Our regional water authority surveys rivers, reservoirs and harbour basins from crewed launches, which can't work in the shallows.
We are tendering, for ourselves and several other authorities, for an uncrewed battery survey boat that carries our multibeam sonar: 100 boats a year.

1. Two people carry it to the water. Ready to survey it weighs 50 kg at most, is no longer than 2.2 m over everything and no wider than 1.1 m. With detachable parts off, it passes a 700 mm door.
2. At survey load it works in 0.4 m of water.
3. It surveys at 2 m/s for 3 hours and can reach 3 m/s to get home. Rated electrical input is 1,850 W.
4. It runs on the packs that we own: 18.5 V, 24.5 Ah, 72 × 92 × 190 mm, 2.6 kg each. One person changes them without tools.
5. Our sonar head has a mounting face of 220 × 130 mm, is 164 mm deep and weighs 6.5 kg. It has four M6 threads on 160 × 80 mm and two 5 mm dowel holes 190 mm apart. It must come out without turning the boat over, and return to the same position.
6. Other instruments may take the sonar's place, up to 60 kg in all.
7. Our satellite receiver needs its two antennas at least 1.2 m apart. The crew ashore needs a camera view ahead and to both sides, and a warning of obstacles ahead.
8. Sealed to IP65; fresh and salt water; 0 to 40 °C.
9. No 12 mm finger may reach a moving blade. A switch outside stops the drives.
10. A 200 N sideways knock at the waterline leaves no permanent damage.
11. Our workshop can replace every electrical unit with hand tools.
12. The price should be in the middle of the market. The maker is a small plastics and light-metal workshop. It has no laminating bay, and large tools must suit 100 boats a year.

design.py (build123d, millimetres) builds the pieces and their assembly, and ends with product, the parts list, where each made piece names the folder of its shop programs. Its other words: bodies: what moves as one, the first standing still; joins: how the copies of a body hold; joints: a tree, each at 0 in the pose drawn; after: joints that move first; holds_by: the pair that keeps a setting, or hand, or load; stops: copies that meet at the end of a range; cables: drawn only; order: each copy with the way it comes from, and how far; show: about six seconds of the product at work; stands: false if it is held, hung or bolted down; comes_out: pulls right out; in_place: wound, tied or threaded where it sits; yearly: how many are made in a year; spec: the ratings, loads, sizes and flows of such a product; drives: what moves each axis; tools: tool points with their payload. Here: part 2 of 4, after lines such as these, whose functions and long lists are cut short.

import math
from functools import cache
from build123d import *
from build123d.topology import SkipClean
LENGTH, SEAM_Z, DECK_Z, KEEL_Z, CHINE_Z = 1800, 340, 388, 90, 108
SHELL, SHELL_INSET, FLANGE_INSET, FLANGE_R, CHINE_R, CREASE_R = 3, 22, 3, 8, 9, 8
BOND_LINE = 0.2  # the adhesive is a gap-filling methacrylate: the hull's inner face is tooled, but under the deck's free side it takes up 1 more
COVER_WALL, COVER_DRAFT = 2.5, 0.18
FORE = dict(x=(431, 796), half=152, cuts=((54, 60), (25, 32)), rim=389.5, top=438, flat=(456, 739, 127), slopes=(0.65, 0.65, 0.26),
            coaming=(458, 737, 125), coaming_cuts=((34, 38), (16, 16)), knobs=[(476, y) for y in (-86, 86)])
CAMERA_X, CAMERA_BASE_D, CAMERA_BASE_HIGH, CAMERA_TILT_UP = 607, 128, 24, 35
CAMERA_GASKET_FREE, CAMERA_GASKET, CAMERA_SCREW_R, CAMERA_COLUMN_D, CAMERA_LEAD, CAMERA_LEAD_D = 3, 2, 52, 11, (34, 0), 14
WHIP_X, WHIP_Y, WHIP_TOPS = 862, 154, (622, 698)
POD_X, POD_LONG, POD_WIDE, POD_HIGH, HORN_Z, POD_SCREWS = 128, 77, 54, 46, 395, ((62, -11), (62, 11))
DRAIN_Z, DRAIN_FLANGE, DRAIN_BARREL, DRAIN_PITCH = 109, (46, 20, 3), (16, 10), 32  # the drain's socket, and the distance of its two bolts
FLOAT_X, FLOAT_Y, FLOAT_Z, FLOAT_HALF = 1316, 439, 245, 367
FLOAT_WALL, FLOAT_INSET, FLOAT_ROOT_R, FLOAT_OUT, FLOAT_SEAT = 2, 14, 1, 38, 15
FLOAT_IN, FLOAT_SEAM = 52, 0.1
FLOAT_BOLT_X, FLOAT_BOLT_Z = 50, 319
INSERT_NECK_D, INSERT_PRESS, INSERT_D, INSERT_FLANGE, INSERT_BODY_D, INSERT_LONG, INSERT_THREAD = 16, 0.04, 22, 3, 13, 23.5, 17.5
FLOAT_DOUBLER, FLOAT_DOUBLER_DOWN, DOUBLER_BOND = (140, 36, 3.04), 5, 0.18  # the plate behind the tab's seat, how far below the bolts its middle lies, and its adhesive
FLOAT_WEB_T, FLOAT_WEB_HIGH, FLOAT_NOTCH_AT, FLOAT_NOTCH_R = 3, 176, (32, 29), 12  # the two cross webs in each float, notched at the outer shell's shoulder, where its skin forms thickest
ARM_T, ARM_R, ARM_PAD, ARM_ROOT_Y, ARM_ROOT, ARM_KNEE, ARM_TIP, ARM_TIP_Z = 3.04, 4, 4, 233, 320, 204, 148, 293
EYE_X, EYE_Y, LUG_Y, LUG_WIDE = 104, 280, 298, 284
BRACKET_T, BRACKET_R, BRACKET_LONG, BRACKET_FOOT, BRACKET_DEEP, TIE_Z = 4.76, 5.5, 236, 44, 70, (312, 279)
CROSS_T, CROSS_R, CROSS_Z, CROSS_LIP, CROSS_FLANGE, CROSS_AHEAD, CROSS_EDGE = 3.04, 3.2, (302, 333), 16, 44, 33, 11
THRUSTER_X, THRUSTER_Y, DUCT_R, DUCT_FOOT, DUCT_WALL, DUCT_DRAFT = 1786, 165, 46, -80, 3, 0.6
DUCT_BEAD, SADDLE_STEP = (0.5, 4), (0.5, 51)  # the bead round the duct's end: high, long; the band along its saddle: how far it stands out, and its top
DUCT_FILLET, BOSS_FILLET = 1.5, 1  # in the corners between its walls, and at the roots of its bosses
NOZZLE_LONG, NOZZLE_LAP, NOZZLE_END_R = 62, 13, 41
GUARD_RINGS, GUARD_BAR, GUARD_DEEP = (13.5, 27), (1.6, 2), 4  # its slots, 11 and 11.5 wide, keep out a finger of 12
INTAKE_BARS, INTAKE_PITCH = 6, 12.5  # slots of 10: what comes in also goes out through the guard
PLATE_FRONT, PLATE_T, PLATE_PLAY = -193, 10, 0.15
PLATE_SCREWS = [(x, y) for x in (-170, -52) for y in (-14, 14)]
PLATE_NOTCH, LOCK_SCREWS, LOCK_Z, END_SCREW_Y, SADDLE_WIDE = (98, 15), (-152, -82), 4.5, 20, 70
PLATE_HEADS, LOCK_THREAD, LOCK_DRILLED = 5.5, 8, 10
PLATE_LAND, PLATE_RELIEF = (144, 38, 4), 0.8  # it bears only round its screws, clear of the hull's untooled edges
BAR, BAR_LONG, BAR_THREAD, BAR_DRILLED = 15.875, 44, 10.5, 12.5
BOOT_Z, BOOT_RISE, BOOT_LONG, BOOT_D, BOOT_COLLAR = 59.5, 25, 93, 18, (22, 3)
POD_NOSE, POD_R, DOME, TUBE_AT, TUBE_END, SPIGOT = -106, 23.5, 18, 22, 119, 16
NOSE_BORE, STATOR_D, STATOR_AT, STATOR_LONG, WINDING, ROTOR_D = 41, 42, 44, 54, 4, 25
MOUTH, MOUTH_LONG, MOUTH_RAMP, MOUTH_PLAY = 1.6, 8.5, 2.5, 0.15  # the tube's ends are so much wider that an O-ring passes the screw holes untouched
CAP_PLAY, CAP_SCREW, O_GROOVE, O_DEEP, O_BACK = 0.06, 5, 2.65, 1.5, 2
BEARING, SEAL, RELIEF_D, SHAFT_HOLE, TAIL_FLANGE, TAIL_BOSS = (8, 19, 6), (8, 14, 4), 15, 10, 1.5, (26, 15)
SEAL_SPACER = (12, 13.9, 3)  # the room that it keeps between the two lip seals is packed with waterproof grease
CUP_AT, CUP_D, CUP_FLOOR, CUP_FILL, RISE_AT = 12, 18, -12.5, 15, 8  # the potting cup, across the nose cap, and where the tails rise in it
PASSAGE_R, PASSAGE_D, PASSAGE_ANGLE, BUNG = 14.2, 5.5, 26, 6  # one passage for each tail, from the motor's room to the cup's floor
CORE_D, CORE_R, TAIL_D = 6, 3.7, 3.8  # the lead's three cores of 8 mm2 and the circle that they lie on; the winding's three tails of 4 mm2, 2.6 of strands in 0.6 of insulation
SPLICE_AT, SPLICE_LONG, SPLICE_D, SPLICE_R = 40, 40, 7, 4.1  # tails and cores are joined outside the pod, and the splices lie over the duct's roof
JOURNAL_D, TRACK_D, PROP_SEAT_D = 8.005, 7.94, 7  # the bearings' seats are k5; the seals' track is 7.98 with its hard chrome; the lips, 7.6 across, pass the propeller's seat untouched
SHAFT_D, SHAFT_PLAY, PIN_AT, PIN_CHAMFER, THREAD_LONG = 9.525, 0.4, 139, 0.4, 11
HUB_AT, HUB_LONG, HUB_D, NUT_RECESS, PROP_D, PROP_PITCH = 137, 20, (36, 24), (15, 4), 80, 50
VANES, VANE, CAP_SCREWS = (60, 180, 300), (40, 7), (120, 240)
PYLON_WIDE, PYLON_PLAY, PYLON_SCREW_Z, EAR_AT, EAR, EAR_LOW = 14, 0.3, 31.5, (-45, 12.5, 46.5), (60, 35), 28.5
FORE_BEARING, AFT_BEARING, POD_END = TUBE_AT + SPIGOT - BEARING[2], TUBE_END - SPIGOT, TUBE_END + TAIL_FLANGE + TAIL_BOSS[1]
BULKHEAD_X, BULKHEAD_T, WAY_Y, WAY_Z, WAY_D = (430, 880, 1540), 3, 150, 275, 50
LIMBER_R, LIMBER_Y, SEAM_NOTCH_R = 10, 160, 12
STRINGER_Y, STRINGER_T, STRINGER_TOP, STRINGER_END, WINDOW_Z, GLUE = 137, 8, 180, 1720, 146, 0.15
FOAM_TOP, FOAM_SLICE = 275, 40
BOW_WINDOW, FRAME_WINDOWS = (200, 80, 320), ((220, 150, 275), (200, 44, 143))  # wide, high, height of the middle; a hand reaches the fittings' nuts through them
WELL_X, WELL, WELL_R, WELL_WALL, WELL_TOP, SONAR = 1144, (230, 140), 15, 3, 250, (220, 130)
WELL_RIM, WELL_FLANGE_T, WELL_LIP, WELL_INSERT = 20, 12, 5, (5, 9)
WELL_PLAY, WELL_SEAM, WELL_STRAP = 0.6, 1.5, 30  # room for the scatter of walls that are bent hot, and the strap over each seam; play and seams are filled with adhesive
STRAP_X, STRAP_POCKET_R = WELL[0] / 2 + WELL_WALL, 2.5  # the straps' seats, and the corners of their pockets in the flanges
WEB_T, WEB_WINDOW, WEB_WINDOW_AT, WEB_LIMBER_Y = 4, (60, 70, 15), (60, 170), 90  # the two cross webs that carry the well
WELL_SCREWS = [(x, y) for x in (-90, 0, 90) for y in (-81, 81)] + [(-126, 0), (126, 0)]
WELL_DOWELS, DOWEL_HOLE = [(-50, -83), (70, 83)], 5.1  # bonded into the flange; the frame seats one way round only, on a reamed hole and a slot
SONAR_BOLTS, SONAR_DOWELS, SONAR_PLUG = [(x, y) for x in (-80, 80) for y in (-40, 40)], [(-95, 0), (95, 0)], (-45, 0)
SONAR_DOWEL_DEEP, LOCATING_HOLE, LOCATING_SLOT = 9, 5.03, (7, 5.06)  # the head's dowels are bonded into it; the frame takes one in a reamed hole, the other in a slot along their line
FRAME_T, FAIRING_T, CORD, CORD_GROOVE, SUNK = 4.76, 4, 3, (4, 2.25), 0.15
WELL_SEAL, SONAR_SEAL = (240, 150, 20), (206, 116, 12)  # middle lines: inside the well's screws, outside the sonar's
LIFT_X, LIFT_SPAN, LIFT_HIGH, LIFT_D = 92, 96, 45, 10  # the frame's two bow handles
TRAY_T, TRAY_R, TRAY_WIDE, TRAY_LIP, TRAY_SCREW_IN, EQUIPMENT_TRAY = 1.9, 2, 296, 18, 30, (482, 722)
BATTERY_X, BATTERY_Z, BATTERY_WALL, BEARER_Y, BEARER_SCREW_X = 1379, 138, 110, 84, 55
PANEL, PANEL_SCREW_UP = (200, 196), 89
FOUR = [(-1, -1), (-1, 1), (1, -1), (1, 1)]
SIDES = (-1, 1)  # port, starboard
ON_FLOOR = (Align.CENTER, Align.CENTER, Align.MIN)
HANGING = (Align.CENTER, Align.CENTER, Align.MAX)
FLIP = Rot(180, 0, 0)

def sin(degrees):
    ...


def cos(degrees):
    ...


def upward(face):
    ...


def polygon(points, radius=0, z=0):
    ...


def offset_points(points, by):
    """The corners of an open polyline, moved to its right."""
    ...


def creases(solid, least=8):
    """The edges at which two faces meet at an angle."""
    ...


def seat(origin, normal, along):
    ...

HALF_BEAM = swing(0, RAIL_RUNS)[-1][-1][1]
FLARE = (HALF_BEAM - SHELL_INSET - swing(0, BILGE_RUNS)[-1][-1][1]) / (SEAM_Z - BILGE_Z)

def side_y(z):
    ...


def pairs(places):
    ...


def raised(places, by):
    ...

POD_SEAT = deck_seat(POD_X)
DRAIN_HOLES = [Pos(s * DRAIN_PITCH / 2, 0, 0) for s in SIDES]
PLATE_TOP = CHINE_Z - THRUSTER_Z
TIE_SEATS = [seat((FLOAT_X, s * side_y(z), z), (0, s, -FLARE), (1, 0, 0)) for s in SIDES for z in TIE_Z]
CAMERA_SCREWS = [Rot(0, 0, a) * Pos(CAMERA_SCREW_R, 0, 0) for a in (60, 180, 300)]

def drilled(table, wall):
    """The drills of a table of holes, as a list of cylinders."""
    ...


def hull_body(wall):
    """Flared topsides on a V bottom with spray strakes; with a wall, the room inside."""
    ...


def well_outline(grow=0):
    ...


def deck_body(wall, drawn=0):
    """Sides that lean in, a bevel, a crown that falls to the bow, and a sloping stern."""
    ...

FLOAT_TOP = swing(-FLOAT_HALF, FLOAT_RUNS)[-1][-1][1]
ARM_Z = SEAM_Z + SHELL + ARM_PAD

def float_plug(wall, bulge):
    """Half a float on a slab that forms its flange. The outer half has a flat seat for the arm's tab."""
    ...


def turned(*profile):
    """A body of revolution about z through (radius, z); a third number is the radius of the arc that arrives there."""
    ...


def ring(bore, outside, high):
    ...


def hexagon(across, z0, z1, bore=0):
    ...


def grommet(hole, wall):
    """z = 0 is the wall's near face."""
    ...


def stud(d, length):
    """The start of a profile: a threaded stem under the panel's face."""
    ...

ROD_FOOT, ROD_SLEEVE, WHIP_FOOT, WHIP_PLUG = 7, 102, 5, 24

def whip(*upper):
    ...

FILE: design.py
def make_long_whip():
    high = WHIP_TOPS[1] - DECK_Z
    return whip((7, WHIP_PLUG), (6, WHIP_PLUG + 2), (4.2, 100), (2, 116), (2, high - 17), (3.8, high - 16), (3.8, high), (0, high))


LENS_FOOT = ((9, 6), (9, 5), (10, 5), (10, 3.5), (0, 3.5))  # under the body's rolled rim


def make_lamp_body():
    return turned(*stud(12, 14), (11, 0), (11, 6), *LENS_FOOT)


def make_lamp_lens():
    return turned(*LENS_FOOT[::-1], (10.5, 6), (11, 12), (0, 23, -11))


def make_stop_switch():
    """The bush of a toggle switch, on its sealing washer"""
    with BuildPart() as switch:
        add([turned(*stud(12, 24), (10, 0), (10, 1), (0, 1)), hexagon(16, 1, 5)])
    return switch.part


def make_switch_boot():
    return turned((0, 5), (6, 5), (5.5, 12), (4, 26), (0, 29.5, -4.1))


def make_main_switch():
    """A flat push button in a bezel"""
    return turned(*stud(16, 26), (9.5, 0), (9.5, 1.5), (8, 3), (6.5, 3), (6.5, 2), (6, 2), (6, 3), (0, 3.5))


def make_deck_socket():
    return turned(*stud(20, 16), (13, 0), (13, 3), (10, 3), (10, 14), (0, 14))


PLUG_LONG = 84


def make_plug_ring():
    with BuildPart() as nut:
        add(turned((10, 4), (12.5, 4), (12.5, 20), (11.5, 22), (10, 22)))
        with Locations((0, 0, 14)), PolarLocations(14, 10):
            Cylinder(2.2, 16, mode=Mode.SUBTRACT)
    return nut.part


def make_plug():
    """Body, gland nut and sleeve"""
    with BuildPart() as plug:
        add(turned((0, 14), (10, 14), (10, 23), (11, 23), (11, 33), (10, 34), (13, 36), (13, 48), (10.5, 52), (9.5, PLUG_LONG), (0, PLUG_LONG)))
        with Locations((0, 0, 43)), PolarLocations(15, 8):
            Cylinder(3, 18, mode=Mode.SUBTRACT)
    return plug.part


def make_drain_socket():
    """Tapped M12 x 1; its flange is bolted through the transom, so it stays put with the plug out"""
    (long, wide, thick), (d, deep) = DRAIN_FLANGE, DRAIN_BARREL
    with BuildPart() as socket:
        with BuildSketch():
            SlotOverall(long, wide)
        extrude(amount=thick)
        Cylinder(d / 2, deep, align=HANGING)
        with Locations((0, 0, thick)):
            Hole(6)
            with Locations(DRAIN_HOLES):
                CounterSinkHole(2.25, 4.5, counter_sink_angle=90)
    return socket.part


def make_drain_plug():
    with BuildPart() as plug:
        add([turned(*stud(12, 10), (0, 0)), hexagon(17, 0, 5)])
    return plug.part


def make_vent():
    with BuildPart() as vent:
        add([turned(*stud(12, 10), (8, 0), (8, 6), (6, 8), (0, 8)), hexagon(17, 0, 3)])
    return vent.part


def make_breather():
    """The outlet of the well's vent hose"""
    with BuildPart() as outlet:
        add([turned((0, -22), (2.5, -22), (2.5, -10), *stud(12, 10)[1:], (0, 0)), hexagon(17, 0, 4)])
        Cylinder(1.5, 50, mode=Mode.SUBTRACT)
    return outlet.part


HORN_SEAT = POD_SEAT.inverse() * Pos(POD_X, 0, HORN_Z) * Rot(0, -90, 0)  # on the pod


def make_sensor_pod():
    """It stands on the falling foredeck; its nose face is upright."""
    def block(wall):
        with BuildPart() as body:
            loft([polygon([(-6, -w), (l, 4 - w), (l, w - 4), (-6, w)], z=z) for w, l, z in
                  ((POD_WIDE / 2 - wall, POD_LONG - wall, 0), (POD_WIDE / 2 - 6 - wall, POD_LONG - 8 - wall, POD_HIGH))], ruled=True)
            split(bisect_by=Plane(HORN_SEAT).offset(-2 * wall), keep=Keep.BOTTOM)
            split(bisect_by=Plane((0, 0, POD_HIGH - wall), z_dir=(0.13, 0, 1)), keep=Keep.BOTTOM)
            fillet(body.edges().filter_by(lambda e: e.center().Z > 1), 5 - wall)
        return body.part
    solid, room = block(0), block(2.5)
    with BuildPart() as pod:
        add(solid)
        add(room, mode=Mode.SUBTRACT)
        with BuildPart():  # two screw posts in a cross wall
            with Locations(POD_SCREWS):
                Cylinder(5, POD_HIGH, align=ON_FLOOR)
            with Locations((POD_SCREWS[0][0], 0, 0)):
                Box(2.5, POD_WIDE, POD_HIGH, align=ON_FLOOR)
            add(block(1.5), mode=Mode.INTERSECT)
        with Locations(POD_SCREWS):
            Cylinder(1.4, 14, align=ON_FLOOR, mode=Mode.SUBTRACT)
        with Locations(HORN_SEAT):
            Cylinder(13.6, 12, mode=Mode.SUBTRACT)
    return pod.part


def make_horn():
    """Ultrasonic ranger; its stem is 3/4 inch pipe size"""
    return turned((0, -22), (13.35, -22), (13.35, 0), (15, 0), (15, 10), (21.5, 46), (21.5, 52), (19.5, 52), (10, 12), (0, 12))


# ---------------------------------------------------------------- camera; the unit's origin is the top of its base

CAMERA_Z = FORE["top"] + 2 * CAMERA_GASKET + CAMERA_BASE_HIGH
CAMERA_BORE_R = CAMERA_SCREW_R - 9


def make_camera_gasket():
    """Sponge, at its free thickness; one lies on each face of the base"""
    with BuildPart() as gasket:
        with BuildSketch():
            Circle(CAMERA_BASE_D / 2 - 0.5)
            Circle(CAMERA_BORE_R, mode=Mode.SUBTRACT)
            with Locations(CAMERA_SCREWS):
                Circle(CAMERA_COLUMN_D / 2 + 0.25, mode=Mode.SUBTRACT)
        extrude(amount=CAMERA_GASKET_FREE)
    return gasket.part


def make_camera_base():
    """A riser. The camera's screws pass through its columns, whose ends set how far the gaskets are squeezed."""
    r, high = CAMERA_BASE_D / 2, CAMERA_BASE_HIGH
    with BuildPart() as base:
        add(turned((CAMERA_BORE_R, 0), (r, 0), (r, high), (r - 6, high), (r - 6, high - 2), (r - 3, high - 5), (r - 3, 3), (CAMERA_BORE_R, 3)))
        with Locations(raised(CAMERA_SCREWS, high / 2)):
            with Locations((4, 0, 0)):
                Box(12, 4, high)
            Cylinder(CAMERA_COLUMN_D / 2, high + 2 * CAMERA_GASKET)
            Cylinder(2.25, high + 2 * CAMERA_GASKET, mode=Mode.SUBTRACT)
    return base.part


def make_lead_grommet():
    """Split, and tight on the camera's lead"""
    with BuildPart() as plug:
        add([grommet(CAMERA_LEAD_D, COVER_WALL), ring(4, CAMERA_LEAD_D - 2, COVER_WALL)])
    return plug.part


def make_camera_housing():
    with BuildPart() as housing:
        add(turned((12, 0), (66, 0), (66, 2), (48, 19, -40), (36, 19), (36, 16.5), (47, 16.5), (62, 2.5), (12, 2.5)))
        with Locations(CAMERA_SCREWS):
            Cylinder(4, 13, align=ON_FLOOR)
            Cylinder(2, 11, align=ON_FLOOR, mode=Mode.SUBTRACT)
        with Locations(CAMERA_LEAD):
            Cylinder(6, 6, mode=Mode.SUBTRACT)
    return housing.part


def make_camera_ring():
    return turned((35, 19), (46, 19), (43, 25), (38, 27), (35, 27))


def make_camera_dome():
    z = CAMERA_TILT_UP
    return turned((33.5, 19), (35, 19), (35, z), (0, z + 35, -35), (0, z + 33.5), (33.5, z, 33.5))


def make_pan_motor():
    """Geared stepper with its home switch"""
    return turned((0, -19), (12, -19), (12, 2.5), (5, 2.5), (5, 4), (2.55, 4), (2.55, -4), (0, -4))


def make_camera_yoke():
    """On the pan motor's shaft; its cheeks complete the ball."""
    z = CAMERA_TILT_UP
    with BuildPart() as yoke:
        add(turned((0, 4.2), (30, 4.2), (30, z), (0, z + 30, -30)))
        with Locations((0, 0, 7)):
            Box(70, 43, 70, align=ON_FLOOR, mode=Mode.SUBTRACT)
        with Locations((0, 0, -3.5)):
            Cylinder(2.5, 8, align=ON_FLOOR)
        with Locations(Plane.XZ.offset(15) * Pos(0, z)):
            Cylinder(5, 12, align=ON_FLOOR, mode=Mode.SUBTRACT)
        with Locations(Plane.XZ.offset(-14) * Pos(0, z)):
            Cylinder(2.5, 9, align=HANGING)
    return yoke.part


def make_tilt_motor():
    """Geared stepper; its axis is z"""
    return turned((0, 12), (5, 12), (5, 27), (0, 27))


def make_camera_ball():
    """It looks along -x and tilts about y."""
    with BuildPart() as ball:
        Sphere(27.5)
        Box(60, 42, 60, mode=Mode.INTERSECT)
        with Locations(Plane.XZ.offset(11.9)):
            Cylinder(5.05, 12, align=ON_FLOOR, mode=Mode.SUBTRACT)
        with Locations(Plane.XZ.offset(-13.9)):
            Cylinder(2.55, 9, align=HANGING, mode=Mode.SUBTRACT)
        with Locations(Plane.YZ.offset(-4)):
            Cylinder(9, 26, align=HANGING, mode=Mode.SUBTRACT)
    return ball.part


def make_camera_lens():
    return turned((0, 4), (9, 4), (9, 24), (7, 24), (0, 26, -14))


# ---------------------------------------------------------------- float arms; they are built for starboard, about the float's middle

def strip(points, thick, radius):
    """The section of a bent sheet whose inner face runs through the points, turning left at each."""
    path, outer = offset_points(points, 0), offset_points(points, thick)
    with BuildSketch() as section:
        with BuildLine():
            for line, r in ((path, radius), (outer, radius + thick)):
                at = line[0]
                for before, corner, after in zip(line, line[1:], line[2:]):
                    a, b = (corner - before).normalized(), (after - corner).normalized()
                    back = r * math.tan(math.radians(a.get_angle(b)) / 2)
                    Line(at, corner - a * back)
                    at = corner + b * back
                    TangentArc(corner - a * back, at, tangent=a)
                Line(at, line[-1])
            Line(path[0], outer[0])
            Line(path[-1], outer[-1])
        make_face()
    return section.face()


TAB_Y = FLOAT_Y + FLOAT_SEAT


def make_float_arm():
    """z = 0 is its underside."""
    knee, drop = TAB_Y - ARM_R, ARM_Z - ARM_TIP_Z
    with BuildPart() as arm:
        with BuildSketch():
            add(polygon([(e * w / 2, y) for e, w, y in ((-1, ARM_ROOT, ARM_ROOT_Y), (1, ARM_ROOT, ARM_ROOT_Y), (1, ARM_ROOT, HALF_BEAM), (1, ARM_KNEE, knee), (-1, ARM_KNEE, knee), (-1, ARM_ROOT, HALF_BEAM))]))
            fillet(vertices().group_by(Axis.Y)[0], 12)
            with Locations([(e * EYE_X, EYE_Y) for e in SIDES]):
                Circle(4.5, mode=Mode.SUBTRACT)
        extrude(amount=ARM_T)
        revolve(arm.faces().sort_by(Axis.Y)[-1], Axis((0, knee, -ARM_R), (-1, 0, 0)), 90)
        with BuildSketch(Plane.XZ.offset(-TAB_Y)):
            add(polygon([(e * w / 2, z) for e, w, z in ((-1, ARM_TIP, -drop), (1, ARM_TIP, -drop), (1, ARM_KNEE, -ARM_R), (-1, ARM_KNEE, -ARM_R))]))
            fillet(vertices().group_by(Axis.Y)[0], 8)
            with Locations([(e * FLOAT_BOLT_X, FLOAT_BOLT_Z - ARM_Z) for e in SIDES]):
                Circle(4.5, mode=Mode.SUBTRACT)
        extrude(amount=-ARM_T)
    return arm.part


def make_arm_pad():
    """It lifts the arm over the flange's root"""
    with BuildPart() as pad:
        with BuildSketch():
            with Locations((0, (ARM_ROOT_Y + LUG_Y) / 2)):
                RectangleRounded(LUG_WIDE - 6, LUG_Y - ARM_ROOT_Y - 4, 8)
            with Locations([(e * EYE_X, EYE_Y) for e in SIDES]):
                Circle(4.5, mode=Mode.SUBTRACT)
        extrude(amount=ARM_PAD)
    return pad.part


def make_arm_bracket():
    """An angle under the lug, bolted through the hull's side; z = 0 is its top"""
    top = SEAM_Z - SHELL
    inner = [(side_y(top + z) + BRACKET_T * math.hypot(1, FLARE), z) for z in (-BRACKET_T, -BRACKET_DEEP)]
    with BuildPart() as bracket:
        extrude(Plane.YZ * strip([(LUG_Y - 2, -BRACKET_T), *inner], BRACKET_T, BRACKET_R), BRACKET_LONG / 2, both=True)
        with BuildSketch(Plane((0, side_y(top), 0), (-1, 0, 0), (0, 1, -FLARE))):
            for e in SIDES:
                add(polygon([(e * BRACKET_LONG / 2, -18), (e * BRACKET_FOOT / 2, -BRACKET_DEEP - 2), (e * BRACKET_LONG, -BRACKET_DEEP - 2), (e * BRACKET_LONG, -18)]))
        extrude(amount=2 * BRACKET_T, both=True, mode=Mode.SUBTRACT)
        with Locations([(e * EYE_X, EYE_Y, 0) for e in SIDES]):
            Cylinder(5.25, 4 * BRACKET_T, mode=Mode.SUBTRACT)
        with Locations([Pos(-FLOAT_X, 0, -top) * p for p in TIE_SEATS[2:]]):
            Cylinder(3.3, 4 * BRACKET_T, mode=Mode.SUBTRACT)
    return bracket.part


def make_eye_bolt():
    with BuildPart() as eye:
        add(turned(*stud(8, 25), (9, 0), (9, 4), (5, 8), (4.5, 15), (0, 15)))
        with Locations((0, 0, 32)):
            Torus(18.5, 3, rotation=(90, 0, 0))
    return eye.part


INSERT_NECK = FLOAT_WALL + DOUBLER_BOND + FLOAT_DOUBLER[2]


def make_float_insert():
    """Blind M8. Its neck is knurled where it is pressed into the doubler, and runs on through the skin, so that the bolt clamps metal on metal"""
    neck, r, body, back = (INSERT_NECK_D + INSERT_PRESS) / 2, INSERT_D / 2, INSERT_BODY_D / 2, -INSERT_NECK - INSERT_FLANGE
    return turned((0, -INSERT_LONG), (body - 1, -INSERT_LONG), (body, 1 - INSERT_LONG), (body, back), (r, back), (r, -INSERT_NECK), (neck, -INSERT_NECK), (neck, -0.5), (neck - 0.5, 0),
                  (4, 0), (4, -INSERT_THREAD), (3.4, -INSERT_THREAD), (3.4, -INSERT_THREAD - 2), (0, -INSERT_THREAD - 4))


def make_float_doubler():
    """Bonded behind the tab's seat"""
    with BuildPart() as plate:
        with BuildSketch():
            with Locations((0, -FLOAT_DOUBLER_DOWN)):
                RectangleRounded(*FLOAT_DOUBLER[:2], 10)
            with GridLocations(2 * FLOAT_BOLT_X, 0, 2, 1):
                Circle(INSERT_NECK_D / 2, mode=Mode.SUBTRACT)
        extrude(amount=FLOAT_DOUBLER[2])
    return plate.part


FLOAT_WEB_X = FLOAT_BOLT_X - INSERT_D / 2 - BOND_LINE - FLOAT_WEB_T / 2


def make_float_web():
    """One stands against each insert's flange and ties the doubler to both shells; the air passes its notch. x is out from the seam, y up"""
    station = Plane.ZY.offset(-FLOAT_WEB_X)
    doubler_foot = FLOAT_BOLT_Z - FLOAT_Z - FLOAT_DOUBLER_DOWN - FLOAT_DOUBLER[1] / 2
    with BuildPart() as web:
        with BuildSketch():
            for bulge, side in ((FLOAT_OUT, Pos()), (FLOAT_IN, Pos(FLOAT_SEAM, 0) * Rot(0, 180, 0))):
                room = room_section(float_plug(FLOAT_WALL, bulge), station).split(Plane.YZ).face()
                add(upward(side * Face(Wire([Edge.make_line(e @ 0, e @ 1) for e in room.edges()]))))  # its corners are cut off, clear of the formed radii
            Rectangle(2 * FLOAT_IN, FLOAT_WEB_HIGH, mode=Mode.INTERSECT)
            offset(amount=-DOUBLER_BOND, kind=Kind.INTERSECTION)
            with Locations((FLOAT_SEAT - INSERT_NECK - BOND_LINE / 2, doubler_foot - BOND_LINE)):
                Rectangle(FLOAT_OUT, FLOAT_TOP, align=(Align.MIN, Align.MIN), mode=Mode.SUBTRACT)
            with Locations(FLOAT_NOTCH_AT):
                Circle(FLOAT_NOTCH_R, mode=Mode.SUBTRACT)
        extrude(amount=FLOAT_WEB_T / 2, both=True)
    return web.part


# ---------------------------------------------------------------- thruster; x along the boat, the origin on its axis at the duct's end

AXIAL = Rot(0, 90, 0)  # lays a turned piece's z along x
POD = Pos(POD_NOSE, 0, 0) * AXIAL
PLATE_LOW = PLATE_TOP - PLATE_T
TAIL_SCREW_R, LEAD_Z = DUCT_R - 0.4, (DUCT_R + PLATE_TOP + 1) / 2
DUCT_BORE_R, SADDLE_TOP, TAPER = DUCT_R - DUCT_WALL, PLATE_TOP - 0.4, math.tan(math.radians(DUCT_DRAFT))
BOOT_SEAT = seat((-DUCT_WALL / 2, 0, BOOT_Z), (cos(BOOT_RISE), 0, sin(BOOT_RISE)), (0, 1, 0))
INTAKE = Plane((DUCT_FOOT, 0, -DUCT_R), (0, 1, 0), (1, 0, 1))


def radial(x, angle, r):
    """On the thruster, looking outward; the angle is taken from the top."""
    return Rot(angle, 0, 0) * Pos(x, 0, r)


def on_pod(station, angle, r):
    """The same, in the frame of the pod's turned pieces."""
    return POD.inverse() * radial(POD_NOSE + station, angle, r)


NOSE_STATION, TAIL_STATION = TUBE_AT + CAP_SCREW, TUBE_END - CAP_SCREW
TAIL_SCREWS = [radial(POD_NOSE + TAIL_STATION, a, TAIL_SCREW_R) for a in VANES]
LOCK_SEATS = {s: [Pos(x, s * (SADDLE_WIDE / 2 + TAPER * x), PLATE_LOW + LOCK_Z) * Rot(0, 0, s * DUCT_DRAFT) * Rot(-90 * s, 0, 0) for x in LOCK_SCREWS] for s in SIDES}
END_SEATS = [Pos(0, s * END_SCREW_Y, PLATE_LOW + LOCK_Z) * AXIAL for s in SIDES]
PYLON_SEAT, EAR_SEATS = radial(POD_NOSE + NOSE_STATION, 0, PYLON_SCREW_Z), [Pos(EAR_AT[0], s * EAR_AT[1], EAR_AT[2]) for s in SIDES]
EAR_INSERTS = raised(EAR_SEATS, -7.5)
CAP_SEATS = [on_pod(station, a, POD_R) for station in (NOSE_STATION, TAIL_STATION) for a in CAP_SCREWS]
RISE_X, CUP = POD_NOSE + RISE_AT, on_pod(CUP_AT, 0, 0)
TAILS = [(PASSAGE_R * cos(k * PASSAGE_ANGLE), PASSAGE_R * sin(k * PASSAGE_ANGLE)) for k in (-1, 0, 1)]  # about the pod's axis, whose x points down
BUNGS = [Pos(x, y, TUBE_AT + SPIGOT - BUNG) for x, y in TAILS]
TREFOIL = [(sin(120 * k), -cos(120 * k)) for k in (-1, 0, 1)]  # across and up, from the middle of the lead to each core
SPLICES = [Pos(POD_NOSE + SPLICE_AT, SPLICE_R * y, LEAD_Z + SPLICE_R * z) * AXIAL for y, z in TREFOIL]
PLATE_END, PLATE_HALF = -DUCT_WALL - PLATE_PLAY, SADDLE_WIDE / 2 - DUCT_WALL - PLATE_PLAY
PLATE_TAPS = [Pos(0, 0, -PLATE_TOP) * p * Pos(0, 0, PLATE_END) for p in LOCK_SEATS[-1] + LOCK_SEATS[1] + END_SEATS]


def plate_outline():
    """Tapered like the duct's saddle, and notched for the motor's lead."""
    with BuildSketch() as outline:
        add(polygon([(x, s * (PLATE_HALF + TAPER * x)) for x, s in ((PLATE_FRONT, -1), (PLATE_END, -1), (PLATE_END, 1), (PLATE_FRONT, 1))], 4))
        with Locations((PLATE_END, 0)):
            SlotOverall(2 * PLATE_NOTCH[0], PLATE_NOTCH[1], mode=Mode.SUBTRACT)
        fillet([v for v in outline.vertices() if abs(v.X - PLATE_END) < 0.01 and abs(v.Y) < PLATE_NOTCH[1]], 2)
    return outline.face()


def plate_land():
    with BuildSketch() as outline, Locations(((PLATE_SCREWS[0][0] + PLATE_SCREWS[-1][0]) / 2, 0)):
        RectangleRounded(*PLATE_LAND)
    return outline.face()


def make_thruster_plate():
    """z = 0 lies against the hull."""
    with BuildPart() as plate:
        extrude(plate_outline(), PLATE_T, (0, 0, -1))
        extrude(plate_outline() - plate_land(), PLATE_RELIEF, (0, 0, -1), mode=Mode.SUBTRACT)
        with Locations([Pos(x, y, -PLATE_T) * FLIP for x, y in PLATE_SCREWS]):
            CounterBoreHole(2.75, 5, PLATE_HEADS)
        with Locations(PLATE_TAPS):
            add(tapped(3, 0.5, LOCK_THREAD, LOCK_DRILLED), mode=Mode.SUBTRACT)
    return plate.part


def tapped(d, pitch, thread, drilled_to):
    """A blind tapped hole from z = 0 down, with the drill's point."""
    core = (d - pitch) / 2
    return turned((0, 1), (0, -drilled_to - 0.6 * core), (core, -drilled_to), (core, -thread), (d / 2, -thread), (d / 2, 1))


def make_thruster_insert():
    """Two blind M5, bonded inside the hull"""
    with BuildPart() as bar:
        Box(BAR, BAR_LONG, BAR, align=ON_FLOOR)
        with Locations([Pos(0, y, 0) * FLIP for _, y in PLATE_SCREWS[:2]]):
            add(tapped(5, 0.8, BAR_THREAD, BAR_DRILLED), mode=Mode.SUBTRACT)
    return bar.part


def duct_cone(r, start=PLATE_FRONT - 10):
    """Of radius r at the duct's end; it narrows forward by the mould's draft."""
    return AXIAL * turned((0, start), (r + TAPER * start, start), (r, 0), (0, 0))


def saddle_section(x, wall, top):
    """Two flanks, each with a band along it; with a wall, the trough between them."""
    shift, half, rise = TAPER * x, SADDLE_WIDE / 2 - wall, 1.08 * wall
    out, step = SADDLE_STEP
    band = [(half + shift, 42 + rise - 0.4 * wall - shift)] if wall else [(half + out + shift, 42 - shift), (half + out + shift, step + shift), (half + shift, step + out + shift)]
    side = [(12 + shift, 33 + rise - shift) if wall else (20 + shift, 36 - shift), *band, (half + shift + (0.6 if wall else 0), top - (shift if wall else 0))]
    return Plane.YZ.offset(x) * polygon(side + [(-y, z) for y, z in side[::-1]])


@cache
def duct_trough():
    """What the mould's slide forms from above: the plate's room, two screw bosses, and the slot in the roof for the pylon and the lead"""
    front, top, end_wall = PLATE_FRONT - 10, 100, Plane((-DUCT_WALL, 0, PLATE_LOW), z_dir=(-1, 0, TAPER))
    with BuildPart() as trough:
        loft([saddle_section(x, DUCT_WALL, top) for x in (front, 0)], ruled=True)
        add(duct_cone(DUCT_R), mode=Mode.SUBTRACT)
        split(bisect_by=end_wall)
        fillet([e for e in creases(trough.solid()) if e.center().X > front + 1 and e.center().Z < top - 5], DUCT_FILLET)
        with Locations(EAR_SEATS):
            Cone(4.6, 4.2, 6, align=HANGING, mode=Mode.SUBTRACT)
        fillet([e for e in creases(trough.solid()) if abs(e.center().X - EAR_AT[0]) < 6 and e.center().Z < EAR_AT[2] - 0.5], BOSS_FILLET)
        with Locations(EAR_SEATS):
            Cone(2.2, 2.4, 10, align=HANGING)
        with BuildSketch(Plane.XY.offset(PLATE_LOW)):
            SlotCenterToCenter(-2 * RISE_X, PYLON_WIDE + 2 * PYLON_PLAY)
        extrude(amount=-13, taper=1)
        split(bisect_by=end_wall)
    return trough.part


def duct_pins():
    """The holes in the saddle's end wall. The boot's is open to the roof's slot, so that the pod slides in from aft with its lead."""
    holes = [(p, 3.4) for p in END_SEATS] + [(Pos(0, 0, BOOT_Z) * AXIAL, BOOT_D)]
    *pins, boot = [p * turned((0, 0), (d / 2 + 0.1, 0), (d / 2, -DUCT_WALL - 0.5), (0, -DUCT_WALL - 0.5)) for p, d in holes]
    with BuildPart() as keyhole:
        add(boot)
        with BuildSketch(Plane.YZ), Locations((0, BOOT_Z)):
            Rectangle(PYLON_WIDE + 2 * PYLON_PLAY, 20, align=(Align.CENTER, Align.MAX))
        extrude(amount=-DUCT_WALL - 0.5)
    return [*pins, keyhole.part]

@cache
def moulded_duct():
    """A tube with a slanted, barred intake and a bead at its end, under a saddle that takes the plate. The intake's foot has no lip, which the mould could not draw"""
    high, long = DUCT_BEAD
    with BuildPart() as duct:
        add(duct_cone(DUCT_R))
        loft([saddle_section(x, 0, SADDLE_TOP) for x in (PLATE_FRONT - 10, 0)], ruled=True)
        fillet([e for e in duct.edges(Select.NEW) if e.length > -PLATE_FRONT], DUCT_FILLET)
        add(AXIAL * turned((0, -long - 2 * high), (DUCT_R - high, -long - 2 * high), (DUCT_R + high - TAPER * long, -long), (DUCT_R + high, 0), (0, 0)))
        with BuildSketch(Plane.YZ), Locations((0, BOOT_Z)):
            Circle(BOOT_D / 2 + 4)
        extrude(amount=-DUCT_WALL - 1)
        add([duct_trough(), duct_cone(DUCT_BORE_R), *duct_pins()], mode=Mode.SUBTRACT)
        with BuildPart():
            for y in [(k - (INTAKE_BARS - 1) / 2) * INTAKE_PITCH for k in range(INTAKE_BARS)]:
                loft([INTAKE.offset(z) * polygon([(y - w, -50), (y + w, -50), (y + w, 200), (y - w, 200)]) for w, z in ((1.4, -1), (1.15, 5))], ruled=True)
            add(duct_cone(DUCT_BORE_R + 1), mode=Mode.INTERSECT)
        split(bisect_by=INTAKE)
    return duct.part


def make_duct():
    with BuildPart() as duct:
        add(moulded_duct())
        add(drilled([(LOCK_SEATS[-1] + LOCK_SEATS[1], 3.4)], DUCT_WALL), mode=Mode.SUBTRACT)
    return duct.part


NOZZLE_BORE = [(DUCT_BORE_R, 0), (DUCT_BORE_R - TAPER * NOZZLE_LAP, NOZZLE_LAP), (PROP_D / 2 + 1.1, 46), (NOZZLE_END_R - 2, NOZZLE_LONG)]


def make_pod_cradle():
    """A pylon and three vanes on a cone that fairs the pod's tail. It slides on from aft, stops short of the lead, and centres pod, duct and nozzle"""
    nose, cone, end, half, play = POD_NOSE + NOSE_STATION + 1, POD_NOSE + TUBE_END + TAIL_FLANGE, POD_NOSE + POD_END, PYLON_WIDE / 2, 0.1
    with BuildSketch() as pylon:
        Polygon((nose, -half), (0, -half), (end - 2, -1.5), (end - 2, 1.5), (0, half), (nose, half), align=None)
        with Locations((nose, 0)):
            Circle(half)
    with BuildPart() as tongue:  # it fills the slot in the duct's roof
        extrude(pylon.sketch, DUCT_R)
        add(duct_cone(DUCT_R), mode=Mode.INTERSECT)
    with BuildPart() as cradle:
        extrude(pylon.sketch, DUCT_R)
        with BuildSketch(Plane.XY.offset(EAR_LOW)), Locations((EAR_AT[0], 0)):
            Ellipse(EAR[0] / 2, EAR[1] / 2)
        extrude(amount=DUCT_R - EAR_LOW)
        for angle in VANES:
            with BuildSketch(radial(POD_NOSE + TAIL_STATION, angle, 0)):
                Ellipse(VANE[0] / 2, VANE[1] / 2)
            extrude(amount=DUCT_R)
        add(AXIAL * turned((0, POD_NOSE), *[(r - play, x) for r, x in [(DUCT_BORE_R + TAPER * POD_NOSE, POD_NOSE)] + NOZZLE_BORE], (0, NOZZLE_LONG)), mode=Mode.INTERSECT)
        add([tongue.part, AXIAL * turned((0, cone), (POD_R, cone), (HUB_D[0] / 2, end), (0, end))])
        add(AXIAL * turned((0, POD_NOSE), (POD_R + play, POD_NOSE), (POD_R + play, cone + play), (TAIL_BOSS[0] / 2 + play, cone + play), (TAIL_BOSS[0] / 2 + play, end), (0, end)), mode=Mode.SUBTRACT)
        for seats, d, deep, room in (([PYLON_SEAT], 4.5, 12, 7.8), (EAR_INSERTS, 5, 9, 5.6)):
            with Locations(seats):
                Cylinder(d / 2, deep, align=HANGING, mode=Mode.SUBTRACT)
                Cylinder(room / 2, 20, align=ON_FLOOR, mode=Mode.SUBTRACT)
        with Locations(TAIL_SCREWS):
            Cylinder(1.7, 30, align=HANGING, mode=Mode.SUBTRACT)
    return cradle.part


def moulded_nozzle():
    """A finger guard of two rings on a cross closes its mouth."""
    fore, aft = GUARD_BAR[0] / 2, GUARD_BAR[1] / 2
    bar = [(-fore, NOZZLE_LONG - GUARD_DEEP), (fore, NOZZLE_LONG - GUARD_DEEP), (aft, NOZZLE_LONG), (-aft, NOZZLE_LONG)]
    with BuildPart() as nozzle:
        add(turned((DUCT_R, 0), (DUCT_R - TAPER * NOZZLE_LAP, NOZZLE_LAP), (NOZZLE_END_R, NOZZLE_LONG, -300), *NOZZLE_BORE[::-1]))
        for plane in (Plane.XZ, Plane.YZ):
            extrude(plane * polygon(bar), NOZZLE_END_R - 0.7, both=True)
        add([turned(*[(r + u, z) for u, z in bar]) for r in GUARD_RINGS])
    return nozzle.part


def make_nozzle():
    with BuildPart() as nozzle:
        add(moulded_nozzle())
        with Locations([AXIAL.inverse() * p for p in TAIL_SCREWS]):
            add(countersink(), mode=Mode.SUBTRACT)
    return nozzle.part


def countersink():
    """For an ISO 10642 M3 screw whose head's face is at z = 0"""
    return turned((0, -6), (1.7, -6), (1.7, -1.66), (4.36, 1), (0, 1))


TUBE_HOLES = [(NOSE_STATION, (0,), 4.5), (NOSE_STATION, CAP_SCREWS, 3.4), (TAIL_STATION, VANES + CAP_SCREWS, 3.4)]
NOSE_TAPS = [(0, 4, 0.7)] + [(a, 3, 0.5) for a in CAP_SCREWS]
CAP_THREAD, CAP_DRILLED, LAND_LONG, LAND_BEVEL = 7.5, 9.5, MOUTH_LONG, 0.8
NOSE_LAND, TAIL_LAND = NOSE_BORE + MOUTH - MOUTH_PLAY, STATOR_D + MOUTH - MOUTH_PLAY
NOSE_GROOVE, TAIL_GROOVE = TUBE_AT + SPIGOT - O_BACK - O_GROOVE, AFT_BEARING + O_BACK
SEAL_AT = POD_END - 2 * SEAL[2] - SEAL_SPACER[2]


def make_pod_tube():
    """The screw holes lie in its two wider mouths; a ramp leads each O-ring into its bore."""
    fore, aft, wider = NOSE_BORE / 2, STATOR_D / 2, MOUTH / 2
    with BuildPart() as tube:
        add(turned((fore + wider, TUBE_AT), (POD_R, TUBE_AT), (POD_R, TUBE_END), (aft + wider, TUBE_END), (aft + wider, TUBE_END - MOUTH_LONG), (aft, TUBE_END - MOUTH_LONG - MOUTH_RAMP),
                   (aft, STATOR_AT), (fore, STATOR_AT), (fore, TUBE_AT + MOUTH_LONG + MOUTH_RAMP), (fore + wider, TUBE_AT + MOUTH_LONG)))
        for station, angles, d in TUBE_HOLES:
            with Locations([on_pod(station, a, POD_R) for a in angles]):
                Cylinder(d / 2, 10, mode=Mode.SUBTRACT)
    return tube.part


def bored(d, depth):
    """A drilled hole from z = 0 down, with the drill's point."""
    return turned((0, 0), (0, -depth - 0.3 * d), (d / 2, -depth), (d / 2, 0))


def make_nose_cap():
    """The winding's long tails are threaded through it before it goes into the tube. They run unbroken and apart through its cup, which is then filled."""
    r, land, end, floor, seat_r = (NOSE_BORE - CAP_PLAY) / 2, NOSE_LAND / 2, TUBE_AT + SPIGOT, NOSE_BORE / 2 - O_DEEP, BEARING[1] / 2
    with BuildPart() as cap:
        add(turned((0, 0), (POD_R - DOME, 0), (POD_R, DOME, -DOME), (POD_R, TUBE_AT), (land, TUBE_AT), (land, TUBE_AT + LAND_LONG - LAND_BEVEL), (r, TUBE_AT + LAND_LONG),
                   (r, NOSE_GROOVE), (floor, NOSE_GROOVE), (floor, NOSE_GROOVE + O_GROOVE), (r, NOSE_GROOVE + O_GROOVE), (r, end - 0.6), (r - 0.6, end),
                   (seat_r + 0.4, end), (seat_r, end - 0.4), (seat_r, FORE_BEARING), (RELIEF_D / 2, FORE_BEARING), (RELIEF_D / 2, FORE_BEARING - 2), (0, FORE_BEARING - 2)))
        add(CUP * Pos(0, 0, POD_R) * bored(CUP_D, POD_R - CUP_FLOOR), mode=Mode.SUBTRACT)
        with Locations([(x, y, end) for x, y in TAILS]):
            add(bored(PASSAGE_D, end - CUP_AT), mode=Mode.SUBTRACT)
        for angle, d, pitch in NOSE_TAPS:
            with Locations(on_pod(NOSE_STATION, angle, land)):
                add(tapped(d, pitch, CAP_THREAD, CAP_DRILLED), mode=Mode.SUBTRACT)
    return cap.part


def make_lead_bung():
    """It grips one tail and dams the potting."""
    return ring(TAIL_D, PASSAGE_D, BUNG)


def make_lead_potting():
    dam = TUBE_AT + SPIGOT - BUNG
    with BuildPart() as fill:
        add(CUP * Pos(0, 0, CUP_FILL) * bored(CUP_D, CUP_FILL - CUP_FLOOR))
        with Locations(BUNGS):
            add(bored(PASSAGE_D, dam - CUP_AT))
        for (x, y), splice in zip(TAILS, SPLICES):
            with BuildLine(mode=Mode.PRIVATE) as way:
                FilletPolyline((x, y, dam + 1), (x, y, RISE_AT), (-splice.position.Z, splice.position.Y, RISE_AT), radius=3.5 * TAIL_D)
            sweep(Pos(x, y, dam + 1) * Face(Wire.make_circle(TAIL_D / 2)), way.wire(), mode=Mode.SUBTRACT)
    return fill.part


def make_lead_splice():
    """A tail enters at z = 0, and butts on a core of the lead in the middle."""
    tail, core, r = TAIL_D / 2, CORE_D / 2, SPLICE_D / 2
    return turned((tail, 0), (tail + 0.8, 0), (tail + 0.8, 7), (r, 12), (r, SPLICE_LONG), (core, SPLICE_LONG), (core, SPLICE_LONG / 2), (tail, SPLICE_LONG / 2))


def make_tail_cap():
    r, land, floor, seat_r, boss = (STATOR_D - CAP_PLAY) / 2, TAIL_LAND / 2, STATOR_D / 2 - O_DEEP, BEARING[1] / 2, TAIL_BOSS[0] / 2
    shoulder, step, back = AFT_BEARING + BEARING[2], TUBE_END - LAND_LONG, TUBE_END + TAIL_FLANGE
    with BuildPart() as cap:
        add(turned((seat_r + 0.4, AFT_BEARING), (r - 0.6, AFT_BEARING), (r, AFT_BEARING + 0.6), (r, TAIL_GROOVE), (floor, TAIL_GROOVE), (floor, TAIL_GROOVE + O_GROOVE), (r, TAIL_GROOVE + O_GROOVE),
                   (r, step), (land, step + LAND_BEVEL), (land, TUBE_END), (POD_R, TUBE_END), (POD_R, back), (boss, back), (boss, POD_END - 0.6), (boss - 0.6, POD_END),
                   (SEAL[1] / 2 + 0.4, POD_END), (SEAL[1] / 2, POD_END - 0.4), (SEAL[1] / 2, SEAL_AT), (SHAFT_HOLE / 2, SEAL_AT),
                   (SHAFT_HOLE / 2, shoulder + 2), (RELIEF_D / 2, shoulder + 2), (RELIEF_D / 2, shoulder), (seat_r, shoulder), (seat_r, AFT_BEARING + 0.4)))
        with Locations([on_pod(TAIL_STATION, a, land) for a in VANES + CAP_SCREWS]):
            add(tapped(3, 0.5, CAP_THREAD, CAP_DRILLED), mode=Mode.SUBTRACT)
    return cap.part


NUT_AT = HUB_AT + HUB_LONG - NUT_RECESS[1]
SHAFT_FROM, TRACK_FROM, SHAFT_STEP = FORE_BEARING, AFT_BEARING + BEARING[2] + 1, NUT_AT - 1
SHAFT_SHOULDERS, SHAFT_END = (FORE_BEARING + BEARING[2] + SHAFT_PLAY, AFT_BEARING), SHAFT_STEP + THREAD_LONG
PIN_MOUTHS = [Pos(s * PROP_SEAT_D / 2, 0, PIN_AT) * Rot(0, 90 * s, 0) for s in SIDES]


def make_propeller_shaft():
    """The pin's hole lies in the thinner seat of the propeller, and a cone of 17 degrees leads the seals' lips from there onto their track."""
    seat_r, r, prop, big, (a, b) = JOURNAL_D / 2, TRACK_D / 2, PROP_SEAT_D / 2, SHAFT_D / 2, SHAFT_SHOULDERS
    with BuildPart() as shaft:
        add(turned((0, SHAFT_FROM), (seat_r - 0.5, SHAFT_FROM), (seat_r, SHAFT_FROM + 0.5), (seat_r, a), (big - 0.3, a), (big, a + 0.3), (big, b - 0.3), (big - 0.3, b), (seat_r, b),
                   (seat_r, TRACK_FROM - 1), (r, TRACK_FROM), (r, POD_END), (prop, HUB_AT), (prop, SHAFT_STEP - 0.3), (prop - 0.3, SHAFT_STEP),
                   (3, SHAFT_STEP), (3, SHAFT_END - 0.7), (2.3, SHAFT_END), (0, SHAFT_END)))
        with Locations(PIN_MOUTHS):
            CounterSinkHole(1.5, 1.5 + PIN_CHAMFER, PROP_SEAT_D, 90)
    return shaft.part


def make_stator():
    """Twelve slots"""
    with BuildPart() as core:
        with BuildSketch():
            Circle(STATOR_D / 2 - 0.02)
            Circle(ROTOR_D / 2 + 0.5, mode=Mode.SUBTRACT)
            with PolarLocations(16.3, 12):
                Ellipse(2.6, 2.8, mode=Mode.SUBTRACT)
        extrude(amount=STATOR_LONG)
    return core.part


def make_winding():
    """Its three tails, 200 long, are among the cables."""
    with BuildPart() as coils:
        with BuildSketch(Plane.XY.offset(STATOR_AT)):
            with PolarLocations(16.3, 12):
                Ellipse(2.4, 2.6)
        extrude(amount=STATOR_LONG)
        for z, way in ((STATOR_AT, -1), (STATOR_AT + STATOR_LONG, 1)):
            add(turned((13.2, z), (19.5, z), (19.5, z + way * 2.5), (18, z + way * WINDING), (14.7, z + way * WINDING), (13.2, z + way * 2.5)))
    return coils.part


def make_lip_seal():
    bore, outside, wide = SEAL
    return turned((bore / 2 + 0.4, 0), (outside / 2, 0), (outside / 2, wide), (outside / 2 - 1, wide), (outside / 2 - 1, 1.2), (bore / 2 + 1, 1.2), (bore / 2 + 0.8, wide - 0.6), (bore / 2 - 0.2, wide - 0.8), (bore / 2 - 0.2, wide - 1.4))


@cache
def make_port_propeller():
    """Three twisted blades, pitched to take about 0.9 N m at 7000 rpm; the slot in the hub's face takes the drive pin."""
    bore = PROP_SEAT_D / 2 + 0.1

    def foil(r, chord, thick):
        twist = -math.degrees(math.atan(PROP_PITCH / (2 * math.pi * r)))
        return Pos(r, 0, HUB_LONG / 2) * Rot(twist, 0, 0) * Plane.YZ.location * Face(Wire([Edge.make_ellipse(chord / 2, thick / 2)]))
    with BuildPart() as blade:
        loft([foil(*row) for row in ((10, 19, 4.6), (19, 26, 3.8), (29, 32, 3), (PROP_D / 2 + 1, 29, 2))])
        Cylinder(PROP_D / 2, HUB_LONG, align=ON_FLOOR, mode=Mode.INTERSECT)
    with BuildPart() as screw:
        add(turned((0, 0), (HUB_D[0] / 2, 0), (HUB_D[1] / 2, HUB_LONG), (0, HUB_LONG)))
        with PolarLocations(0, 3):
            add(blade.part)
        add(turned((0, 0), (bore + 0.5, 0), (bore, 0.5), (bore, HUB_LONG), (0, HUB_LONG)), mode=Mode.SUBTRACT)
        with Locations((0, 0, HUB_LONG)):
            Cylinder(NUT_RECESS[0] / 2, NUT_RECESS[1], align=HANGING, mode=Mode.SUBTRACT)
        with BuildSketch(Plane.YZ):
            SlotCenterToCenter(2 * (PIN_AT - HUB_AT) - 0.2, 3.2, rotation=90)
        extrude(amount=10.3, both=True, mode=Mode.SUBTRACT)
    return screw.part


def make_starboard_propeller():
    with BuildPart() as screw:
        add(mirror(make_port_propeller(), Plane.XZ, mode=Mode.PRIVATE))
    return screw.part


def make_cable_boot():
    """Its neck sits in the saddle's end wall, and its sleeve rises aft from a collar."""
    r = BOOT_D / 2
    with BuildPart() as boot:
        add(BOOT_SEAT * turned((0, -10), (r, -10), (r, 16), (r + 1, 17), (r + 1, 20), (r, 21), (r, BOOT_LONG), (0, BOOT_LONG)))
        split(bisect_by=Plane.YZ)
        with Locations(Plane.YZ * Pos(0, BOOT_Z)):
            Cylinder(r - 0.05, DUCT_WALL, align=HANGING)
            Cylinder(BOOT_COLLAR[0] / 2, BOOT_COLLAR[1], align=ON_FLOOR)
        with Locations(BOOT_SEAT):
            Cylinder(CORE_R + CORE_D / 2 + 0.05, 2 * BOOT_LONG + 2, mode=Mode.SUBTRACT)
    return boot.part


# ---------------------------------------------------------------- frames and sonar well

PANEL_SEAT = seat((BULKHEAD_X[2], 0, FRAME_WINDOWS[0][2]), (-1, 0, 0), (0, -1, 0))  # over the aft bulkhead's window; x to port, y up
PANEL_HOLES = [Pos(0, s * PANEL_SCREW_UP, 0) for s in SIDES]
PANEL_FIXINGS = [PANEL_SEAT * p for p in PANEL_HOLES]


def room_section(body, plane):
    """Where the plane cuts the body, laid flat."""
    cut = plane.to_local_coords(body.intersect(Face.make_rect(4 * LENGTH, LENGTH, plane)).faces()[0])
    conics = (GeomType.HYPERBOLA, GeomType.PARABOLA)
    return Face(Wire([Edge.make_spline([e @ (k / 8) for k in range(9)]) if e.geom_type in conics else e for e in cut.edges()]))


def bulkhead(x):
    """x is across the boat, y up. It is slotted over the stringers, and notched at the seam and for the bilge water."""
    station = Plane.YZ.offset(x)
    low, high = (upward(room_section(body, station)) for body in (hull_body(SHELL), deck_body(SHELL)))
    half = low.bounding_box().max.X
    with BuildPart() as wall:
        with BuildSketch() as outline:
            add([low, high])
            scale(by=1 - GLUE / half, about=(0, SEAM_Z, 0))
            with Locations([(s * half, SEAM_Z) for s in SIDES]):
                Circle(SEAM_NOTCH_R, mode=Mode.SUBTRACT)
            for wide, high, z in [BOW_WINDOW] if x == BULKHEAD_X[0] else FRAME_WINDOWS:
                with Locations((0, z)):
                    RectangleRounded(wide, high, 20, mode=Mode.SUBTRACT)
            if x == BULKHEAD_X[2]:
                with Locations([(p.position.Y, p.position.Z) for p in pairs(PANEL_FIXINGS)]):
                    Circle(2.75, mode=Mode.SUBTRACT)
            if x != BULKHEAD_X[0]:
                with Locations([(s * WAY_Y, WAY_Z) for s in SIDES]):
                    Circle(WAY_D / 2, mode=Mode.SUBTRACT)
                with Locations([(s * STRINGER_Y, STRINGER_TOP - 100) for s in SIDES]):
                    Rectangle(STRINGER_T + 2 * GLUE, 2 * (100 + GLUE), mode=Mode.SUBTRACT)
                with Locations((0, KEEL_Z + SHELL), *[(s * LIMBER_Y, CHINE_Z + SHELL) for s in SIDES]):
                    Circle(LIMBER_R, mode=Mode.SUBTRACT)
        extrude(outline.faces(), BULKHEAD_T, (0, 0, 1))
    return wall.part


def make_fore_bulkhead():
    return bulkhead(BULKHEAD_X[0])


def make_mid_bulkhead():
    return bulkhead(BULKHEAD_X[1])


def make_aft_bulkhead():
    return bulkhead(BULKHEAD_X[2])


PILOTS = (EQUIPMENT_TRAY[0] + TRAY_SCREW_IN, EQUIPMENT_TRAY[1] - TRAY_SCREW_IN)
PILOT_D, PILOT_DEEP = 2.8, 16
STRINGER_PILOTS, BEARER_PILOTS = [Pos(x, STRINGER_TOP, 0) * Rot(-90, 0, 0) for x in PILOTS], [Pos(s * BEARER_SCREW_X, 0, 0) * Rot(-90, 0, 0) for s in SIDES]
STRINGER_WINDOWS = [((74, 32), WINDOW_Z + 5, (650, 775)), ((90, 40), WINDOW_Z, (950, 1090, 1198, 1357, 1461, 1592))]


def make_stringer():
    """x is along the boat, y up; its lower edge follows the spray strake."""
    start = BULKHEAD_X[0] + BULKHEAD_T
    with BuildPart() as beam:
        with BuildSketch() as outline:
            add(Pos(0, GLUE) * upward(room_section(hull_body(SHELL), Plane.XZ.offset(-STRINGER_Y))))
            with Locations((start, 0)):
                Rectangle(STRINGER_END - start, STRINGER_TOP, align=Align.MIN, mode=Mode.INTERSECT)
            for size, z, stations in STRINGER_WINDOWS:
                with Locations([(x, z) for x in stations]):
                    SlotOverall(*size, mode=Mode.SUBTRACT)
        extrude(outline.faces(), STRINGER_T / 2, (0, 0, 1), both=True)
        with Locations(STRINGER_PILOTS):
            add(bored(PILOT_D, PILOT_DEEP), mode=Mode.SUBTRACT)
    return beam.part


def make_bearer():
    """Bonded on the keel flat under the battery tray; x is along the boat, y up from its top edge."""
    high = BATTERY_Z - WELL_FOOT
    with BuildPart() as beam:
        with BuildSketch(), Locations((0, -high / 2)):
            Rectangle(2 * (BEARER_SCREW_X + 20), high)
            SlotOverall(2 * (BEARER_SCREW_X - 10), high - 24, mode=Mode.SUBTRACT)
        extrude(amount=STRINGER_T / 2, both=True)
        with Locations(BEARER_PILOTS):
            add(bored(PILOT_D, PILOT_DEEP), mode=Mode.SUBTRACT)
    return beam.part


def make_bow_foam():
    """One block, poured into the level hull ahead of the fore bulkhead; it is built up here of slices"""
    with BuildPart() as fill:
        add(hull_body(SHELL))
        Box(2 * BULKHEAD_X[0], 600, 2 * FOAM_TOP, mode=Mode.INTERSECT)
        scale(by=0.9994, about=(BULKHEAD_X[0], 0, FOAM_TOP))
    slices = [fill.part & Solid.make_box(FOAM_SLICE, 600, SEAM_Z, Plane((x, -300, 0))) for x in range(20, BULKHEAD_X[0], FOAM_SLICE)]
    with SkipClean(), BuildPart() as foam:
        add(slices, clean=False)
    return foam.part


CROSS_SEAT = Plane.YZ.offset(FLOAT_X - CROSS_AHEAD).location


def make_cross_member():
    """An upright web that ties the two arm brackets, with a lip on top and a flange against each side; x is across the boat, y up."""
    low, high = CROSS_Z
    reach = CROSS_R + 2  # from the web's edge to the inner face of a flange
    foot, shoulder = [Vector(side_y(z) - (SHELL + CROSS_T + reach) * math.hypot(1, FLARE), z) for z in (TIE_Z[1] - CROSS_EDGE, TIE_Z[0] + CROSS_EDGE)]
    half = [Vector(foot.X - 42, low), foot - Vector(12, 0), foot, shoulder, Vector(shoulder.X - 16, high - CROSS_T - reach)]
    corners = half + [Vector(-p.X, p.Y) for p in half[::-1]]
    with BuildPart() as frame:
        extrude(polygon([(p.X, p.Y) for p in corners]), CROSS_T, (0, 0, 1))
        for k, wide in ((2, CROSS_FLANGE), (4, CROSS_LIP), (6, CROSS_FLANGE)):
            a, b = corners[k:k + 2]
            edge = Plane((a + b) / 2, (b - a).cross(Vector(0, 0, 1)), a - b)
            extrude(edge * strip([(0, CROSS_T), (reach, CROSS_T), (reach, wide)], CROSS_T, CROSS_R), (b - a).length / 2, both=True)
        with Locations([CROSS_SEAT.inverse() * p for p in TIE_SEATS]):
            Cylinder(4.35, 14, mode=Mode.SUBTRACT)
    return frame.part


WELL_FOOT = KEEL_Z + SHELL + BOND_LINE / 2
WELL_HIGH = WELL_TOP - WELL_FOOT
TRUNK_HIGH, WEB_X = WELL_HIGH - 2 * WELL_LIP, STRAP_X + WELL_WALL + WEB_T / 2


def make_well_wall():
    """Half of the trunk, bent hot; its inner face lies at z = 0, and y runs up the well."""
    x, leg = WELL[0] / 2, (WELL[1] - WELL_SEAM) / 2
    with BuildPart() as wall:
        extrude(Plane.XZ * strip([(-x, leg), (-x, 0), (x, 0), (x, leg)], WELL_WALL, WELL_R), TRUNK_HIGH / 2, both=True)
    return wall.part


def make_well_strap():
    """Bonded over a seam of the trunk. It is as long as the walls, and stops with them on the floors of both rebates."""
    with BuildPart() as strap:
        Box(TRUNK_HIGH, WELL_STRAP, WELL_WALL, align=ON_FLOOR)
    return strap.part


def make_well_web():
    """One stands against each end of the trunk, under the top flange, and takes the payload to the stringers and the hull's sides; x is across the boat, y up."""
    section = upward(room_section(hull_body(SHELL), Plane.YZ.offset(WELL_X)))
    top, foot = WELL_TOP - WELL_FLANGE_T, WELL_FOOT + WELL_FLANGE_T + GLUE
    with BuildPart() as web:
        with BuildSketch() as outline:
            add(section)
            scale(by=1 - BOND_LINE / section.bounding_box().max.X, about=(0, top, 0))
            Rectangle(2 * HALF_BEAM, 2 * top, mode=Mode.INTERSECT)
            Rectangle(2 * WEB_LIMBER_Y, 2 * foot, mode=Mode.SUBTRACT)  # over the bottom flange
            with Locations([(s * STRINGER_Y, 0) for s in SIDES]):
                Rectangle(STRINGER_T + 2 * GLUE, 2 * (STRINGER_TOP + GLUE), mode=Mode.SUBTRACT)
            with Locations([(s * y, z + SHELL) for s in SIDES for y, z in ((WEB_LIMBER_Y, KEEL_Z), (LIMBER_Y, CHINE_Z))]):
                Circle(LIMBER_R, mode=Mode.SUBTRACT)
            with Locations([(s * WEB_WINDOW_AT[0], WEB_WINDOW_AT[1]) for s in SIDES]):
                RectangleRounded(*WEB_WINDOW, mode=Mode.SUBTRACT)
        extrude(outline.faces(), WEB_T / 2, (0, 0, 1), both=True)
    return web.part


def rebate_outline():
    """Round the trunk, with a pocket for the end of each strap."""
    with BuildSketch() as outline:
        add(well_outline(WELL_WALL + WELL_PLAY))
        RectangleRounded(2 * (STRAP_X + WELL_WALL + WELL_PLAY / 2), WELL_STRAP + 2 * STRAP_POCKET_R, STRAP_POCKET_R)
    return outline.face()


def make_well_flange():
    """One is bonded over each end of the trunk, whose walls and straps stop on its rebate. The groove takes the O-ring in the upper one, and a bead of adhesive in the lower."""
    wide, deep = CORD_GROOVE
    with BuildPart() as flange:
        extrude(well_outline(WELL_RIM) - well_outline(), WELL_FLANGE_T, (0, 0, -1))
        extrude(Pos(0, 0, -WELL_LIP) * rebate_outline(), WELL_FLANGE_T, (0, 0, -1), mode=Mode.SUBTRACT)
        extrude(seal_line(WELL_SEAL, wide / 2) - seal_line(WELL_SEAL, -wide / 2), deep, (0, 0, -1), mode=Mode.SUBTRACT)
        for places, d in ((WELL_SCREWS, WELL_INSERT[0]), (WELL_DOWELS, DOWEL_HOLE)):
            with Locations(places):
                Hole(d / 2, WELL_INSERT[1])
    return flange.part


def seal_line(size, grow=0):
    long, wide, radius = size
    with BuildSketch() as outline:
        RectangleRounded(long + 2 * grow, wide + 2 * grow, radius + grow)
    return outline.face()


def frame_seal(size):
    """An O-ring as it lies on the floor of its groove; z = 0 is the grooved face."""
    path = Pos(0, 0, CORD_GROOVE[1] - CORD / 2) * seal_line(size).outer_wire()
    with BuildPart() as seal:
        sweep(Plane(path @ 0, z_dir=path % 0) * Face(Wire.make_circle(CORD / 2)), path)
    return seal.part


LIFT_SCREWS = [(a * LIFT_X, b * LIFT_SPAN / 2) for a, b in FOUR]


def frame_countersinks():
    """From below, inside the sonar's O-ring: places and thread size"""
    return (LIFT_SCREWS, 5), (unit_holes("Sonar interface"), 4)


def locating_slot(dowels=SONAR_DOWELS):
    """For the second dowel, along the line from the first"""
    (x0, y0), (x, y) = dowels
    with BuildSketch() as outline, Locations((x, y)):
        SlotOverall(*LOCATING_SLOT, rotation=math.degrees(math.atan2(y - y0, x - x0)))
    return outline.face()
